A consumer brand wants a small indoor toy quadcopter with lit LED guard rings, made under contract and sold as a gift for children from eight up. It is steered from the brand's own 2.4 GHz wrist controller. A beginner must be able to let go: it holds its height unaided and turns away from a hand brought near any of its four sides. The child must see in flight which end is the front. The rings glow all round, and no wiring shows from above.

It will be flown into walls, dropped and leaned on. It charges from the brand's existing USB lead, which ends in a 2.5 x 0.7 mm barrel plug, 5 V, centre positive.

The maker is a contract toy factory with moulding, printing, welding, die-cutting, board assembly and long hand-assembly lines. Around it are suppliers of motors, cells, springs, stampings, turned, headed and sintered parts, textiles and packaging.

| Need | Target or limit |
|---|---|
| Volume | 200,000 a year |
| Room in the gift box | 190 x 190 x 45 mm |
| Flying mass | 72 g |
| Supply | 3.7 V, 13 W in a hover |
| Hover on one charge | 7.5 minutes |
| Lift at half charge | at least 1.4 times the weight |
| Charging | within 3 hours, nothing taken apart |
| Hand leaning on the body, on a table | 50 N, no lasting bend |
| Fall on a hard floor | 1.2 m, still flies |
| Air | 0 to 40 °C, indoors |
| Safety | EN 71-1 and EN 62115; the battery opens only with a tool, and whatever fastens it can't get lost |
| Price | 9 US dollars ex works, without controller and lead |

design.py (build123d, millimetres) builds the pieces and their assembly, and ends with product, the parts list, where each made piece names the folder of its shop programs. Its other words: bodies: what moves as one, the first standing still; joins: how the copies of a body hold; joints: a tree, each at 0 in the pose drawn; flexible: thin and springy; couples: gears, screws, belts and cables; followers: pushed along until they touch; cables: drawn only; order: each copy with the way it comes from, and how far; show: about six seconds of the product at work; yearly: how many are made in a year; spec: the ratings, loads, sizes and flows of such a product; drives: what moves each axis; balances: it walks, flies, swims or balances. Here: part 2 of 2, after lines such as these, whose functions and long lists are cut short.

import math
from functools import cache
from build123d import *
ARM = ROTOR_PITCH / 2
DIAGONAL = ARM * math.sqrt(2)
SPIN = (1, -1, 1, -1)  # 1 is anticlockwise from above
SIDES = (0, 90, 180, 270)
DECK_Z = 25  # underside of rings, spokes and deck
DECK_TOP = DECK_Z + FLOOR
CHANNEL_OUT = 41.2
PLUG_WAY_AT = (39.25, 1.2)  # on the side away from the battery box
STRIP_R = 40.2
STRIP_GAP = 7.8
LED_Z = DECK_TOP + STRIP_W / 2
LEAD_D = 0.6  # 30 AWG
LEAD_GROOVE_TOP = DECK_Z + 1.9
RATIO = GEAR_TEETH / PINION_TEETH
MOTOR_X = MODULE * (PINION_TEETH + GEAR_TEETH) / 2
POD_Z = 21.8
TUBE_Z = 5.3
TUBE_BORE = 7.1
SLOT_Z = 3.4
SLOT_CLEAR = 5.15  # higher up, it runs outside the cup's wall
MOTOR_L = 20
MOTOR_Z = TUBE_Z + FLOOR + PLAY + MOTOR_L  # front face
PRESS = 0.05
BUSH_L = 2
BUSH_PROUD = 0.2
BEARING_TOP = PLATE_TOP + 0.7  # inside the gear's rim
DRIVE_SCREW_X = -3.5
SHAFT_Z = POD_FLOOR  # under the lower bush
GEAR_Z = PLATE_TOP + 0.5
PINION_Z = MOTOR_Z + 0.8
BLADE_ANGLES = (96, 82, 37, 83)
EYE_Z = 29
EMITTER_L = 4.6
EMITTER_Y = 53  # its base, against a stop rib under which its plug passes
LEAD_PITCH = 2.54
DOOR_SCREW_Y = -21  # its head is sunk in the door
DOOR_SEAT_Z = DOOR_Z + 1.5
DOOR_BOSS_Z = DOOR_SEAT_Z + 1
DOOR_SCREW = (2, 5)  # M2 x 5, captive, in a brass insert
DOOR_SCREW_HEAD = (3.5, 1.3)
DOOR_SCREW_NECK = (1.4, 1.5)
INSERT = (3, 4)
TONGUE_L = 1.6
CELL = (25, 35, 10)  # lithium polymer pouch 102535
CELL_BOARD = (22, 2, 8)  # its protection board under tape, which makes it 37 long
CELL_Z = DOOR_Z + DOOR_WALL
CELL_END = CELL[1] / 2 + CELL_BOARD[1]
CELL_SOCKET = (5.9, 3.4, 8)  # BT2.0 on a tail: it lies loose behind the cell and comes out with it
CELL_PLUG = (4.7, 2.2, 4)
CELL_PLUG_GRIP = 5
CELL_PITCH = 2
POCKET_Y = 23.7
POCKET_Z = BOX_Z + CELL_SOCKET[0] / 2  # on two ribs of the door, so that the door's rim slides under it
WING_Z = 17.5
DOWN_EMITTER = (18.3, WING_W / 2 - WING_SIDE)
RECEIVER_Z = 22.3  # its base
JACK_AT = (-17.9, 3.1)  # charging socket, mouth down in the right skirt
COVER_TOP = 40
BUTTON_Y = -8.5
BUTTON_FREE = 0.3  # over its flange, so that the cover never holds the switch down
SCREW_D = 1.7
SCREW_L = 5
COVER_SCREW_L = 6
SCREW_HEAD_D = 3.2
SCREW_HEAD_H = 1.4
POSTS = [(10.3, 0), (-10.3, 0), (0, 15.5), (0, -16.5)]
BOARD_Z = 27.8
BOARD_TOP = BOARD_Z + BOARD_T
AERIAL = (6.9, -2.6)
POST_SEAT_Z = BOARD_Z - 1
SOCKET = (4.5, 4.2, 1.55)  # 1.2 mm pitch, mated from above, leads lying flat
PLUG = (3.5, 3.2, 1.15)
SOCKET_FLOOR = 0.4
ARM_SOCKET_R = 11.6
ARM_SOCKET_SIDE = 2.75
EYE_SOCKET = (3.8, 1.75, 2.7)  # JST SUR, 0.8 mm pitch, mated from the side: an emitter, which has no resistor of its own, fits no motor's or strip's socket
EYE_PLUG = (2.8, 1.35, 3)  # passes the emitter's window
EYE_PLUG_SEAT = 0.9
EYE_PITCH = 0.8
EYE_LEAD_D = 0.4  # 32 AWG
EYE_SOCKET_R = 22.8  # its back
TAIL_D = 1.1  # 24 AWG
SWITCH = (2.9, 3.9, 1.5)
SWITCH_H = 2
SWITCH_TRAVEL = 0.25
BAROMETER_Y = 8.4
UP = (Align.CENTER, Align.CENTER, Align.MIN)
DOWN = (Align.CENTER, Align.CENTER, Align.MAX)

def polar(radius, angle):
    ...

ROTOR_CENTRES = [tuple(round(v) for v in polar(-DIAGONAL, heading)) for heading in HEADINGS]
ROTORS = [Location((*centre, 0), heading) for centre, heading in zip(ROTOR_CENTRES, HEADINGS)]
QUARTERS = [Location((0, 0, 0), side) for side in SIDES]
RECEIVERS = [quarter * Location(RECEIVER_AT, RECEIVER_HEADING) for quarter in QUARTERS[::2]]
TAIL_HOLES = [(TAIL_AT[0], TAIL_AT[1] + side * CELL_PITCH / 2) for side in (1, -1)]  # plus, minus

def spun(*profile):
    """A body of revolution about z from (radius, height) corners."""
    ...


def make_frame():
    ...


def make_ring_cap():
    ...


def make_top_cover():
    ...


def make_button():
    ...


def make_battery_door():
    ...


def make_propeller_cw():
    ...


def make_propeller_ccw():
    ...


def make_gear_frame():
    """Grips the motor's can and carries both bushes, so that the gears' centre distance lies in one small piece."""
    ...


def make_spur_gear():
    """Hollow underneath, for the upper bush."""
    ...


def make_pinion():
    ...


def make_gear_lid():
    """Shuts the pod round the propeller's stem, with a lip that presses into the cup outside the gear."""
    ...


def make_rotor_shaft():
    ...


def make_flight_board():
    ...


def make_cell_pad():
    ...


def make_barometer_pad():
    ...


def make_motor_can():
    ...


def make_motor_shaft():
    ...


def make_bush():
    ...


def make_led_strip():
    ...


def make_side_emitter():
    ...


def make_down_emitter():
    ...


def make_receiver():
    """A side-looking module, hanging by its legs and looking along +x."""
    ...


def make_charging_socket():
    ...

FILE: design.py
def keyed(size, z, tight=0):
    """A plug's body, or its socket's pocket, with one corner cut off, so that it goes in one way only."""
    with BuildPart() as body:
        with BuildSketch(Plane.XY.offset(z)) as outline:
            Rectangle(size[0], size[1] - tight)
            chamfer(outline.vertices().group_by(Axis.X)[0].sort_by(Axis.Y)[0], 0.6)
        extrude(amount=size[2])
    return body.part


def make_socket():
    with BuildPart() as socket:
        Box(*SOCKET, align=UP)
        add(keyed(PLUG, SOCKET_FLOOR, PRESS), mode=Mode.SUBTRACT)
        with Locations((SOCKET[0] / 2, 0, SOCKET_FLOOR + 0.2)):
            Box(1.2, 2, SOCKET[2], align=UP, mode=Mode.SUBTRACT)  # the leads leave here
    return socket.part


def make_plug():
    with BuildPart() as plug:
        add(keyed(PLUG, SOCKET_FLOOR))
        chamfer(plug.edges().group_by(Axis.Z)[0], 0.1)
    return plug.part


def make_emitter_socket():
    with BuildPart() as socket:
        Box(*EYE_SOCKET, align=UP)
        add(keyed(EYE_PLUG, EYE_PLUG_SEAT, PRESS), mode=Mode.SUBTRACT)
    return socket.part


def make_emitter_plug():
    with BuildPart() as plug:
        add(keyed(EYE_PLUG, EYE_PLUG_SEAT))
        chamfer(plug.edges().group_by(Axis.Z)[0], 0.1)
    return plug.part


def make_cell_socket():
    with BuildPart() as socket:
        Box(*CELL_SOCKET, align=UP)
        add(keyed(CELL_PLUG, CELL_SOCKET[2] - CELL_PLUG[2], PRESS), mode=Mode.SUBTRACT)
    return socket.part


def make_cell_plug():
    with BuildPart() as plug:
        add(keyed(CELL_PLUG, CELL_SOCKET[2] - CELL_PLUG[2]))
        chamfer(plug.edges().group_by(Axis.Z)[0], 0.3)
        with Locations((0, 0, CELL_SOCKET[2])):
            Box(*CELL_SOCKET[:2], CELL_PLUG_GRIP, align=UP)
    return plug.part


def make_switch_body():
    with BuildPart() as body:
        Box(*SWITCH, align=UP)
        with Locations((0, 0, SWITCH[2])):
            Cylinder(0.85, 0.5 + SWITCH_TRAVEL, align=DOWN, mode=Mode.SUBTRACT)
    return body.part


def make_switch_plunger():
    with BuildPart() as plunger:
        with Locations((0, 0, SWITCH_H)):
            Cylinder(0.8, SWITCH_H - SWITCH[2] + 0.5, align=DOWN)
    return plunger.part


def make_cell():
    with BuildPart() as cell:
        Box(*CELL, align=UP)
        fillet(cell.edges().filter_by(Axis.Y), 2)
        chamfer(cell.faces().filter_by(Axis.Y).edges(), 0.5)
        with Locations((0, CELL_END - CELL_BOARD[1] / 2, CELL[2] / 2)):
            Box(*CELL_BOARD)
    return cell.part


def tapping_screw(length):
    r, head = SCREW_D / 2, SCREW_HEAD_D / 2
    with BuildPart() as screw:
        add(spun((0, -length), (0.15, -length), (r, 1.36 - length), (r, 0), (head, 0), (head, 0.8), (1.1, SCREW_HEAD_H), (0, SCREW_HEAD_H)))
        with Locations((0, 0, SCREW_HEAD_H)):
            Box(1.8, 0.4, 0.75, align=DOWN, mode=Mode.SUBTRACT)
            Box(0.4, 1.8, 0.75, align=DOWN, mode=Mode.SUBTRACT)
    return screw.part


def make_screw():
    return tapping_screw(SCREW_L)


def make_cover_screw():
    return tapping_screw(COVER_SCREW_L)


def make_door_screw():
    (d, length), (head, high), (neck, free) = DOOR_SCREW, DOOR_SCREW_HEAD, DOOR_SCREW_NECK
    with BuildPart() as screw:
        add(spun((0, -length), (d / 2 - 0.25, -length), (d / 2, 0.25 - length), (d / 2, -free), (neck / 2, -free), (neck / 2, 0),
                 (head / 2, 0), (head / 2, 0.7), (1.2, high), (0, high)))
        with Locations((0, 0, high)):
            Box(2, 0.45, 0.8, align=DOWN, mode=Mode.SUBTRACT)
            Box(0.45, 2, 0.8, align=DOWN, mode=Mode.SUBTRACT)
    return screw.part


def make_insert():
    with BuildPart() as insert:
        Cylinder(INSERT[0] / 2, INSERT[1], align=DOWN)
        Cylinder(DOOR_SCREW[0] / 2, INSERT[1], align=DOWN, mode=Mode.SUBTRACT)
    return insert.part


# Places
FLIP = Rotation(180, 0, 0)
ROTOR_TURNS = [Location((*centre, 0), angle) for centre, angle in zip(ROTOR_CENTRES, BLADE_ANGLES)]
MOTORS = [rotor * Pos(MOTOR_X, 0, MOTOR_Z) for rotor in ROTORS]
MOTOR_SOCKETS = [rotor * Location((DIAGONAL - ARM_SOCKET_R, -ARM_SOCKET_SIDE, BOARD_TOP), 180) for rotor in ROTORS]
LIGHT_SOCKETS = [rotor * Location((DIAGONAL - ARM_SOCKET_R, ARM_SOCKET_SIDE, BOARD_TOP), 180) for rotor in ROTORS]
SOCKETS = MOTOR_SOCKETS + LIGHT_SOCKETS
EYE_PLUG_Z = BOARD_TOP + EYE_SOCKET[1] / 2
EYE_SOCKETS = [quarter * Pos(0, EYE_SOCKET_R, EYE_PLUG_Z) * Rotation(-90, 0, 0) for quarter in QUARTERS]
CELL_PAIR_X = (CELL_SOCKET[2] + CELL_PLUG_GRIP) / 2
CELL_SOCKET_PLACE = Pos(-CELL_PAIR_X, POCKET_Y, POCKET_Z) * Rotation(0, 90, 0)

if __name__ == "__main__":
    cap, strip, side_emitter, screw = make_ring_cap(), make_led_strip(), make_side_emitter(), make_screw()
    gear_frame, bush, can, motor_shaft = make_gear_frame(), make_bush(), make_motor_can(), make_motor_shaft()
    pinion, gear, shaft, lid = make_pinion(), make_spur_gear(), make_rotor_shaft(), make_gear_lid()
    cw, ccw, socket, plug = make_propeller_cw(), make_propeller_ccw(), make_socket(), make_plug()
    cover_screw, receiver, eye_socket, eye_plug = make_cover_screw(), make_receiver(), make_emitter_socket(), make_emitter_plug()
    assembly = Compound(children=[
        Location() * make_frame(),  # Frame-1
        *[rotor * cap for rotor in ROTORS],  # Ring cap
        *[rotor * Pos(0, 0, LED_Z) * strip for rotor in ROTORS],  # LED strip
        *[quarter * Pos(0, EMITTER_Y, EYE_Z) * Rotation(-90, 0, 0) * side_emitter for quarter in QUARTERS],  # Side emitter
        *[rotor * gear_frame for rotor in ROTORS],  # Gear frame
        *[rotor * Pos(0, 0, z) * bush for rotor in ROTORS for z in (SHAFT_Z, BEARING_TOP + BUSH_PROUD - BUSH_L)],  # Bush
        *[motor * can for motor in MOTORS],  # Motor can
        *[motor * motor_shaft for motor in MOTORS],  # Motor shaft
        *[rotor * Pos(MOTOR_X, 0, PINION_Z) * pinion for rotor in ROTORS],  # Pinion
        *[rotor * Pos(0, 0, SHAFT_Z) * shaft for rotor in ROTORS],  # Rotor shaft
        *[rotor * Pos(0, 0, GEAR_Z) * gear for rotor in ROTORS],  # Spur gear
        *[rotor * lid for rotor in ROTORS],  # Gear lid
        ROTOR_TURNS[0] * ccw,  # Black propeller CCW-1
        ROTOR_TURNS[1] * cw,  # Black propeller CW-1
        ROTOR_TURNS[2] * ccw,  # White propeller CCW-1
        ROTOR_TURNS[3] * cw,  # White propeller CW-1
        Pos(0, 0, BOARD_Z) * make_flight_board(),  # Flight board-1
        *[place * socket for place in SOCKETS],  # Lead socket
        *[place * plug for place in SOCKETS],  # Lead plug
        *[place * eye_socket for place in EYE_SOCKETS],  # Emitter socket
        *[place * eye_plug for place in EYE_SOCKETS],  # Emitter plug
        CELL_SOCKET_PLACE * make_cell_socket(),  # Cell socket-1
        CELL_SOCKET_PLACE * make_cell_plug(),  # Cell plug-1
        Pos(0, BUTTON_Y, BOARD_TOP) * make_switch_body(),  # Switch body-1
        Pos(0, BUTTON_Y, BOARD_TOP) * make_switch_plunger(),  # Switch plunger-1
        Pos(*DOWN_EMITTER, WING_Z + EMITTER_L) * FLIP * make_down_emitter(),  # Down emitter-1
        *[place * Pos(0, 0, RECEIVER_Z) * receiver for place in RECEIVERS],  # Infrared receiver
        Pos(*JACK_AT, BOARD_Z) * make_charging_socket(),  # Charging socket-1
        Pos(0, BAROMETER_Y, BOARD_TOP) * make_barometer_pad(),  # Barometer pad-1
        Location() * make_top_cover(),  # Top cover-1
        Pos(0, BUTTON_Y, 0) * make_button(),  # Button-1
        Pos(0, 0, CELL_Z) * make_cell(),  # Cell-1
        Pos(0, 0, CELL_Z + CELL[2]) * make_cell_pad(),  # Cell pad-1
        Location() * make_battery_door(),  # Battery door-1
        Pos(0, DOOR_SCREW_Y, DOOR_BOSS_Z) * FLIP * make_insert(),  # Door insert-1
        Pos(0, DOOR_SCREW_Y, DOOR_SEAT_Z) * FLIP * make_door_screw(),  # Door screw-1
        *[rotor * Pos(DRIVE_SCREW_X, 0, POD_Z) * FLIP * screw for rotor in ROTORS],  # Screw
        *[Pos(*post, POST_SEAT_Z) * FLIP * cover_screw for post in POSTS],  # Cover screw
    ])


def lead(place, colour, d, *points):
    """A wire through (point, direction) pairs that are given in a place's own frame."""
    turn = Location((0, 0, 0), place.orientation)
    through = [["frame", [round(v, 2) for v in (place * Pos(*at)).position], [round(v, 3) for v in (turn * Pos(*Vector(way).normalized())).position]] for at, way in points]
    return {"d": d, "finish": colour + " plastic", "through": through}


def motor_lead(rotor, colour, side):
    """30 AWG: from the brush cap up the slot, along the inner spoke and up through the sill to its plug."""
    y, climb, clear, groove = LEAD_D / 2 * side, MOTOR_X + TUBE_BORE / 2 + 0.6, MOTOR_X + SLOT_CLEAR + 0.45, LEAD_GROOVE_TOP - 0.45
    return lead(rotor, colour, LEAD_D, ((MOTOR_X - 0.4, y, MOTOR_Z - MOTOR_L + 0.4), (0, 0, -1)), ((MOTOR_X + 1.9, y, SLOT_Z + 0.8), (1, 0, 0)), ((climb, y, TUBE_Z + 1.2), (0, 0, 1)),
                ((climb, y, POD_Z - 8), (0, 0, 1)), ((clear, y, POD_Z - 2), (0, 0, 1)), ((clear, y, groove - 2.2), (0, 0, 1)), ((clear + 2.2, y, groove), (1, 0, 0)),
                ((PLUG_WAY_AT[0] - 1.9, y, groove - 0.6), (1, 0, 0)), ((PLUG_WAY_AT[0], y, groove + 1.4), (0, 0, 1)), ((PLUG_WAY_AT[0] + 2, y - 0.3, PLUG_Z + 0.8), (1, -0.4, 0)),
                ((ARM_PLUG_X - 1.4, 0.6 * side - ARM_SOCKET_SIDE, PLUG_Z), (1, 0, 0)), ((ARM_PLUG_X, 0.6 * side - ARM_SOCKET_SIDE, PLUG_Z), (1, 0, 0)))


def light_lead(rotor, colour, side):
    """30 AWG, 35 long: from the strip's end through a loop in the ring's channel, and out by the notch to its plug."""
    y, r, low, high = ARM_SOCKET_SIDE + 0.6 * side, STRIP_R - 1 + 0.35 * side, DECK_TOP + 1, DECK_TOP + 5
    at = lambda angle, z, way, radius=r: ((*polar(radius, angle), z), (*polar(way, angle + 90), 0))
    return lead(rotor, colour, LEAD_D, at(STRIP_GAP + 2, low + 0.8 * (1 + side), 1, STRIP_R - LEAD_D / 2), at(21, low, 1), ((*polar(r, 24), (low + high) / 2), (0, 0, 1)), at(21, high, -1),
                at(8, high, -1), ((CHANNEL_OUT + 0.3, y - 0.4, PLUG_Z + 0.9), (1, 0, -0.1)), ((ARM_PLUG_X, y, PLUG_Z), (1, 0, 0)))


def eye_lead(quarter, colour, side):
    """32 AWG: from the emitter's leg, slack under the web, to its plug."""
    x, back = EYE_PITCH / 2 * side, (0, -1, 0)
    return lead(quarter, colour, EYE_LEAD_D, ((side * LEAD_PITCH / 2, EMITTER_Y - 0.8, EYE_Z), back), ((x, ARM + 3, DECK_Z + 0.8), back), ((x, ARM - 2, DECK_Z + 5), back), ((x, ARM - 7, DECK_Z + 0.8), back),
                ((x, EYE_PLUG_Y + 3, EYE_PLUG_Z), back), ((x, EYE_PLUG_Y, EYE_PLUG_Z), back))


def tail_lead(colour, side):
    """24 AWG, 30 long: from the board through the deck's window, over the pocket and round into the cell's socket."""
    (x, y), lane, under, pin_z = TAIL_HOLES[side < 0], POCKET_Y - 0.7 + 0.6 * side, DECK_Z - 1.2, POCKET_Z - side * CELL_PITCH / 2
    return lead(Location(), colour, TAIL_D, ((x, y, BOARD_Z), (0, 0, -1)), ((x - 1.1 + 0.5 * side, y + 1.6, DECK_TOP + 0.9), (-0.4, 1, 0)), ((1.4 + 0.4 * side, lane + 0.2, DECK_TOP + 0.2), (-1, 0.3, -0.8)),
                ((-2, lane, under), (-1, 0, 0)), ((-CELL_PAIR_X, lane, under), (-1, 0, 0)), ((-CELL_PAIR_X - 2.7 - 0.5 * side, POCKET_Y - 0.6, (under + pin_z) / 2), (0, 0, -1)), ((-CELL_PAIR_X, POCKET_Y, pin_z), (1, 0, 0)))


def cell_lead(colour, side):
    """24 AWG: from the cell's taped end under the fence and round into its plug."""
    z, lane = POCKET_Z - 1.4 - 0.6 * side, CELL_END + 0.9
    return lead(Location(), colour, TAIL_D, ((-8.5 - side, CELL_END, z), (0.5, 1, 0)), ((-4, lane, z), (1, 0, 0)), ((CELL_PAIR_X + 1, lane, z), (1, 0, 0)),
                ((CELL_PAIR_X + 3.2, POCKET_Y - 1.6, POCKET_Z - side * CELL_PITCH / 2), (0, 1, 0)), ((CELL_PAIR_X, POCKET_Y, POCKET_Z - side * CELL_PITCH / 2), (-1, 0, 0)))


PLUG_Z = BOARD_TOP + SOCKET_FLOOR + PLUG[2] / 2
ARM_PLUG_X = DIAGONAL - ARM_SOCKET_R - PLUG[0] / 2
EYE_PLUG_Y = EYE_SOCKET_R + EYE_PLUG_SEAT + EYE_PLUG[2]
ROTOR_NAMES = ("front right", "front left", "rear left", "rear right")
PROPELLERS = ("Black propeller CCW-1", "Black propeller CW-1", "White propeller CCW-1", "White propeller CW-1")
MOTOR_COLOURS = {1: ("red", "blue"), -1: ("white", "black")}
DRIVES = list(enumerate(ROTOR_NAMES, 1))
FROM_ABOVE, FROM_BELOW = [0, 0, 1], [0, 0, -1]
BLUE, LIGHT_BLUE, BLACK = "#0aaef0", "#3cbcf2", "#1b1c22"
MOTOR = "coreless motor 7 x 20, knurled shaft 1 x 3.2, 3.7 V, 60000 rpm, 2 A"
TACTILE = "tactile switch 3.9 x 2.9 x 2, surface mount, 3.5 N"


def copies(name, first, last):
    return [f"{name}-{k}" for k in range(first, last + 1)]


def put(names, way, travel):
    return {"put": names if isinstance(names, list) else [names], "from": list(way), "travel": travel}


def spin(turns, seconds):
    return {"move": {f"{name} rotor": 360 * count * way for name, count, way in zip(ROTOR_NAMES, turns, SPIN)}, "seconds": seconds, "steady": True}


product = {
    "name": "Toy quadcopter with LED rings",
    "yearly": 200000,
    "pieces": {
        "Frame": {"folder": "frame", "material": "PP", "finish": BLUE + " plastic"},
        "Ring cap": {"folder": "ring_cap", "material": "PP", "finish": BLACK + " plastic"},
        "Top cover": {"folder": "top_cover", "material": "ABS", "finish": LIGHT_BLUE + " plastic"},
        "Button": {"folder": "button", "material": "ABS", "finish": LIGHT_BLUE + " plastic"},
        "Battery door": {"folder": "battery_door", "material": "ABS", "finish": BLUE + " plastic"},
        "Black propeller CW": {"folder": "propeller_cw", "material": "PP", "finish": BLACK + " plastic"},
        "White propeller CW": {"folder": "propeller_cw", "material": "PP", "finish": "white plastic"},
        "Black propeller CCW": {"folder": "propeller_ccw", "material": "PP", "finish": BLACK + " plastic"},
        "White propeller CCW": {"folder": "propeller_ccw", "material": "PP", "finish": "white plastic"},
        "Gear frame": {"folder": "gear_frame", "material": "PA6", "finish": "#0880b8 plastic"},
        "Spur gear": {"folder": "spur_gear", "material": "acetal (POM)", "finish": "#0880b8 plastic"},
        "Gear lid": {"folder": "gear_lid", "material": "PP", "finish": BLUE + " plastic"},
        "Pinion": {"folder": "pinion", "material": "PA6", "finish": "#0880b8 plastic"},
        "Rotor shaft": {"folder": "rotor_shaft", "material": "bolt steel 23MnB4", "finish": "blackened steel"},
        "Flight board": {"folder": "flight_board", "material": "FR4", "finish": "green"},
        "Cell pad": {"folder": "cell_pad", "material": "foam", "finish": "black foam"},
        "Barometer pad": {"folder": "barometer_pad", "material": "foam", "finish": "black foam"},
        "Motor can": {"bought": MOTOR, "material": "steel, nickel plated", "finish": "nickel", "grams": 3.31},
        "Motor shaft": {"bought": MOTOR, "material": "stainless steel", "finish": "steel", "grams": 0.18},
        "Bush": {"bought": "sintered bronze bush 1.5 x 3 x 2, oiled", "material": "sintered bronze", "finish": "bronze", "grams": 0.07},
        "LED strip": {"bought": "flexible LED strip 6 x 242, 12 blue-white LEDs with resistors, 3.7 V 0.25 W", "material": "polyimide", "finish": "white plastic", "grams": 0.5, "flexible": True},
        "Side emitter": {"bought": "infrared LED 3 mm, 940 nm, 20 mA, in a black rubber sleeve, with leads", "material": "epoxy", "finish": "#14507a plastic", "grams": 0.12},
        "Down emitter": {"bought": "infrared LED 3 mm, 940 nm, 20 mA, in a black sleeve", "material": "epoxy", "finish": "black plastic", "grams": 0.12},
        "Infrared receiver": {"bought": "infrared receiver module TSOP38238, 38 kHz, side view, 3 V", "material": "epoxy", "finish": "black plastic", "grams": 0.3},
        "Lead socket": {"bought": "board socket, 2 pins, 1.2 mm pitch, 2.5 A (Pico-EZmate)", "material": "PA6", "finish": "black plastic", "grams": 0.03},
        "Lead plug": {"bought": "keyed crimp plug, 2 pins, 1.2 mm pitch, 2.5 A (Pico-EZmate)", "material": "PA6", "finish": "white plastic", "grams": 0.02},
        "Emitter socket": {"bought": "board socket, 2 pins, 0.8 mm pitch, side entry, 0.5 A (JST SM02B-SURS-TF)", "material": "PA6", "finish": "white plastic", "grams": 0.02},
        "Emitter plug": {"bought": "keyed plug, 2 pins, 0.8 mm pitch, 0.5 A, for 32 AWG (JST 02SUR-32S)", "material": "PA6", "finish": "white plastic", "grams": 0.01},
        "Cell socket": {"bought": "in-line socket BT2.0, 2 solid pins 1 mm, 9 A, on a 30 mm tail", "material": "PA6", "finish": "white plastic", "grams": 0.35},
        "Cell plug": {"bought": "keyed plug BT2.0, 2 pins, 9 A", "material": "PA6", "finish": "white plastic", "grams": 0.15},
        "Charging socket": {"bought": "DC jack for a 2.5 x 0.7 barrel plug, upright, 2 pins, 1 A", "material": "PA6", "finish": "black plastic", "grams": 0.25},
        "Switch body": {"bought": TACTILE, "material": "PA6", "finish": "steel", "grams": 0.04},
        "Switch plunger": {"bought": TACTILE, "material": "PA6", "finish": "black plastic", "grams": 0.005},
        "Cell": {"bought": "lithium polymer pouch cell 102535, 3.7 V, 700 mAh, 20 C, 10 x 25 x 37 with a 10 A protection board and its thermistor", "material": "cell in aluminium foil", "finish": "aluminium", "grams": 16.5},
        "Screw": {"bought": f"TAPPING {SCREW_D}x{SCREW_L}"},
        "Cover screw": {"bought": f"TAPPING {SCREW_D}x{COVER_SCREW_L}"},
        "Door screw": {"bought": "captive pan-head screw M2 x 5, cross recess, neck 1.4 x 1.5", "material": "steel", "finish": "zinc steel", "grams": 0.15,
                       "threads": [{"male": True, "d": DOOR_SCREW[0], "pitch": 0.4, "from": [0, 0, -DOOR_SCREW_NECK[1]], "to": [0, 0, -DOOR_SCREW[1]]}]},
        "Door insert": {"bought": f"INSERT M{DOOR_SCREW[0]}x{INSERT[1]}"},
    },
    "bodies": {
        "frame": ["Frame-1"],
        **{f"{name} rotor": [f"Rotor shaft-{k}", f"Spur gear-{k}", PROPELLERS[k - 1]] for k, name in DRIVES},
        **{f"{name} armature": [f"Motor shaft-{k}", f"Pinion-{k}"] for k, name in DRIVES},
        "button": ["Button-1"],
        "plunger": ["Switch plunger-1"],
    },
    "joins": [
        *[join for k, name in DRIVES for join in (
            [f"Ring cap-{k}", "Frame-1", "snap"], [f"Gear lid-{k}", "Frame-1", "press"], [f"Side emitter-{k}", "Frame-1", "press"], [f"Motor can-{k}", f"Gear frame-{k}", "press"],
            [f"Bush-{2 * k - 1}", f"Gear frame-{k}", "press"], [f"Bush-{2 * k}", f"Gear frame-{k}", "press"], [f"Pinion-{k}", f"Motor shaft-{k}", "press"],
            [f"Spur gear-{k}", f"Rotor shaft-{k}", "press"], [PROPELLERS[k - 1], f"Rotor shaft-{k}", "press"])],
        *[[part, "Flight board-1", "solder"] for part in (*copies("Lead socket", 1, 8), *copies("Emitter socket", 1, 4), "Charging socket-1", "Switch body-1", "Down emitter-1", *copies("Infrared receiver", 1, 2))],
        *[[f"Lead plug-{k}", f"Lead socket-{k}", "press"] for k in range(1, 9)],
        *[[f"Emitter plug-{k}", f"Emitter socket-{k}", "press"] for k in range(1, 5)],
        ["Cell plug-1", "Cell socket-1", "press"], ["Barometer pad-1", "Flight board-1", "glue"], ["Cell pad-1", "Cell-1", "glue"], ["Door insert-1", "Frame-1", "press"],
    ],
    "joints": [
        *[{"name": f"{name} rotor", "type": "hinge", "on": "frame", "moves": f"{name} rotor", "at": [*ROTOR_CENTRES[k - 1], GEAR_Z], "axis": [0, 0, 1]} for k, name in DRIVES],
        *[{"name": f"{name} motor", "type": "hinge", "on": "frame", "moves": f"{name} armature", "at": list(MOTORS[k - 1].position), "axis": [0, 0, 1]} for k, name in DRIVES],
        {"name": "button", "type": "slide", "on": "frame", "moves": "button", "at": [0, BUTTON_Y, COVER_TOP], "axis": [0, 0, -1], "range": [-BUTTON_FREE, SWITCH_TRAVEL]},
        {"name": "switch", "type": "slide", "on": "frame", "moves": "plunger", "at": [0, BUTTON_Y, BOARD_TOP + SWITCH_H], "axis": [0, 0, -1], "range": [0, SWITCH_TRAVEL]},
    ],
    "couples": [{"follows": f"{name} motor", "drive": f"{name} rotor", "ratio": -RATIO, "between": [f"Pinion-{k}", f"Spur gear-{k}"]} for k, name in DRIVES],
    "followers": [{"joint": "switch", "between": ["Switch plunger-1", "Button-1"], "toward": -1}],
    # In a hover each propeller lifts 22 g at 11,100 rpm and 1.6 mN m (1.3 A, pulsed at 71 %); at the 2 A limit 35 g at 14,000 rpm and 2.5 mN m.
    # A half-charged cell, with its sag and the leads' drop, still gives 32 g each: 1.45 times the weight.
    "drives": [{"joint": f"{name} rotor", "by": [f"Motor can-{k}", f"Motor shaft-{k}"], "rated": 0.0016, "peak": 0.0025, "speed": 14000 * 6} for k, name in DRIVES],
    "balances": True,
    # Rails: VBAT, 3.7 V, 4.1 A in a hover and 8.4 A at most, from the cell (14 A) by its plug (9 A) and two 24 AWG leads to J1; 3.0 V, 50 mA, from the regulator U1 (300 mA).
    # U1 is off until the button is pressed, and stays on only while the processor holds it: switched off, the board draws 5 uA.
    # Charging, with the door shut: 5 V from the set's USB lead at the jack J14, and 280 mA into the cell by the charger U7.
    # Motors: pulsed by Q1 to Q4 (5 A), at J2 to J5 (2.5 A), by a pair of 30 AWG leads each. They have no brakes or encoders.
    # Each has a shunt, which the processor reads at every pulse through an amplifier, U9 to U12 (0.4 V an ampere). It holds them to 2 A; a blocked rotor, which would take 6 A, stops all four within 0.2 s.
    # LED strips, 67 mA each: switched by Q5, at J6 to J9, by a pair of 30 AWG leads each.
    # Side emitters, 20 mA each: switched in turn by Q6 to Q9, at J10 to J13 (0.5 A, a smaller series of their own), by a pair of 32 AWG leads each. Every socket has plus on pin 1.
    # On the board, at the processor U2: down emitter, two infrared receivers, inertial sensor and barometer (I2C), radio (SPI) with its wire aerial.
    # The button starts and stops: at a stop the processor lets the gates go, their pull-downs cut the motors, and it then lets U1 go.
    "cables": [
        *[motor_lead(rotor, colour, side) for rotor, way in zip(ROTORS, SPIN) for colour, side in zip(MOTOR_COLOURS[way], (1, -1))],
        *[light_lead(rotor, colour, side) for rotor in ROTORS for colour, side in (("red", 1), ("black", -1))],
        *[eye_lead(quarter, colour, side) for quarter in QUARTERS for colour, side in (("red", 1), ("black", -1))],
        *[wire(colour, side) for wire in (tail_lead, cell_lead) for colour, side in (("red", 1), ("black", -1))],
        lead(Pos(*AERIAL, BOARD_TOP), "white", 0.5, ((0, 0, 0), (0, 0, 1)), ((-0.5, 4, 6), (-0.1, 1, 0)), ((-2.8, 18, 6), (-0.2, 1, 0)), ((-6.9, 25, 4), (-0.6, 1, -0.2))),  # quarter-wave aerial
    ],
    "order": [
        *[{"group": f"{name} drive", "steps": [
            {"put": [f"Gear frame-{k}"]}, put(f"Bush-{2 * k - 1}", FROM_BELOW, 5), put(f"Bush-{2 * k}", FROM_ABOVE, 5), put([f"Motor can-{k}", f"Motor shaft-{k}"], FROM_BELOW, 12),
            put(f"Pinion-{k}", FROM_ABOVE, 5), put(f"Rotor shaft-{k}", FROM_BELOW, 35), put(f"Spur gear-{k}", FROM_ABOVE, 12)]} for k, name in DRIVES],
        {"group": "board", "steps": [
            {"put": ["Flight board-1"]}, put(copies("Lead socket", 1, 8) + copies("Emitter socket", 1, 4), FROM_ABOVE, 5), put(["Switch body-1", "Switch plunger-1"], FROM_ABOVE, 5),
            put(["Charging socket-1", "Down emitter-1", *copies("Infrared receiver", 1, 2)], FROM_BELOW, 5), put("Barometer pad-1", FROM_ABOVE, 5)]},
        {"group": "cover", "steps": [{"put": ["Top cover-1"]}, put("Button-1", FROM_BELOW, 15)]},
        {"group": "cell", "steps": [{"put": ["Cell-1"]}, put("Cell pad-1", FROM_ABOVE, 5)]},
        {"group": "cell connector", "steps": [{"put": ["Cell socket-1"]}, put("Cell plug-1", (1, 0, 0), 10)]},
        {"put": ["Frame-1"]},
        put("Door insert-1", FROM_BELOW, 25),
        # The board goes in first, its tail through the deck's window, so that no loose plug lies under it.
        put("@board", FROM_ABOVE, 25),
        *[put(f"@{name} drive", FROM_ABOVE, 35) for name in ROTOR_NAMES],
        put(copies("Screw", 1, 4), FROM_BELOW, 25),
        put(copies("LED strip", 1, 4), FROM_ABOVE, 15),
        *[put(f"Side emitter-{k}", (*[round(v) for v in polar(1, side + 90)], 0), 40) for k, side in enumerate(SIDES, 1)],
        *[{"put": [f"Emitter plug-{k}"], "path": [[*[round(v, 1) for v in polar(EYE_SOCKET[2], side + 90)], 0], [0, 0, 10]]} for k, side in enumerate(SIDES, 1)],
        put(copies("Lead plug", 1, 8), FROM_ABOVE, 10),
        put(copies("Ring cap", 1, 4), FROM_ABOVE, 15),
        put(copies("Gear lid", 1, 4), FROM_ABOVE, 15),
        put("@cover", FROM_ABOVE, 15),
        put(copies("Cover screw", 1, 4), FROM_BELOW, 35),
        put(list(PROPELLERS), FROM_ABOVE, 15),
        put("@cell connector", FROM_BELOW, 30),
        put("@cell", FROM_BELOW, 30),
        {"put": ["Battery door-1"], "path": [[0, -TONGUE_L - 0.2, 0], [0, 0, -20]]},
        put("Door screw-1", FROM_BELOW, 25),  # it forms its way through the door's hole, and stays in the door from then on
    ],
    "show": [{"move": {"button": SWITCH_TRAVEL}, "seconds": 0.4}, {"move": {"button": 0}, "seconds": 0.3}, {"light": True, "seconds": 0.5},
             spin((1, 1, 1, 1), 1.2), spin((5, 5, 5, 5), 1.6), spin((9, 9, 11, 11), 1.4), spin((15, 13, 17, 15), 1.4)],
    "spec": {"size": [170, 170, 38], "grams": 88, "volts": 3.7, "watts": 15, "run_hours": 0.125},
}
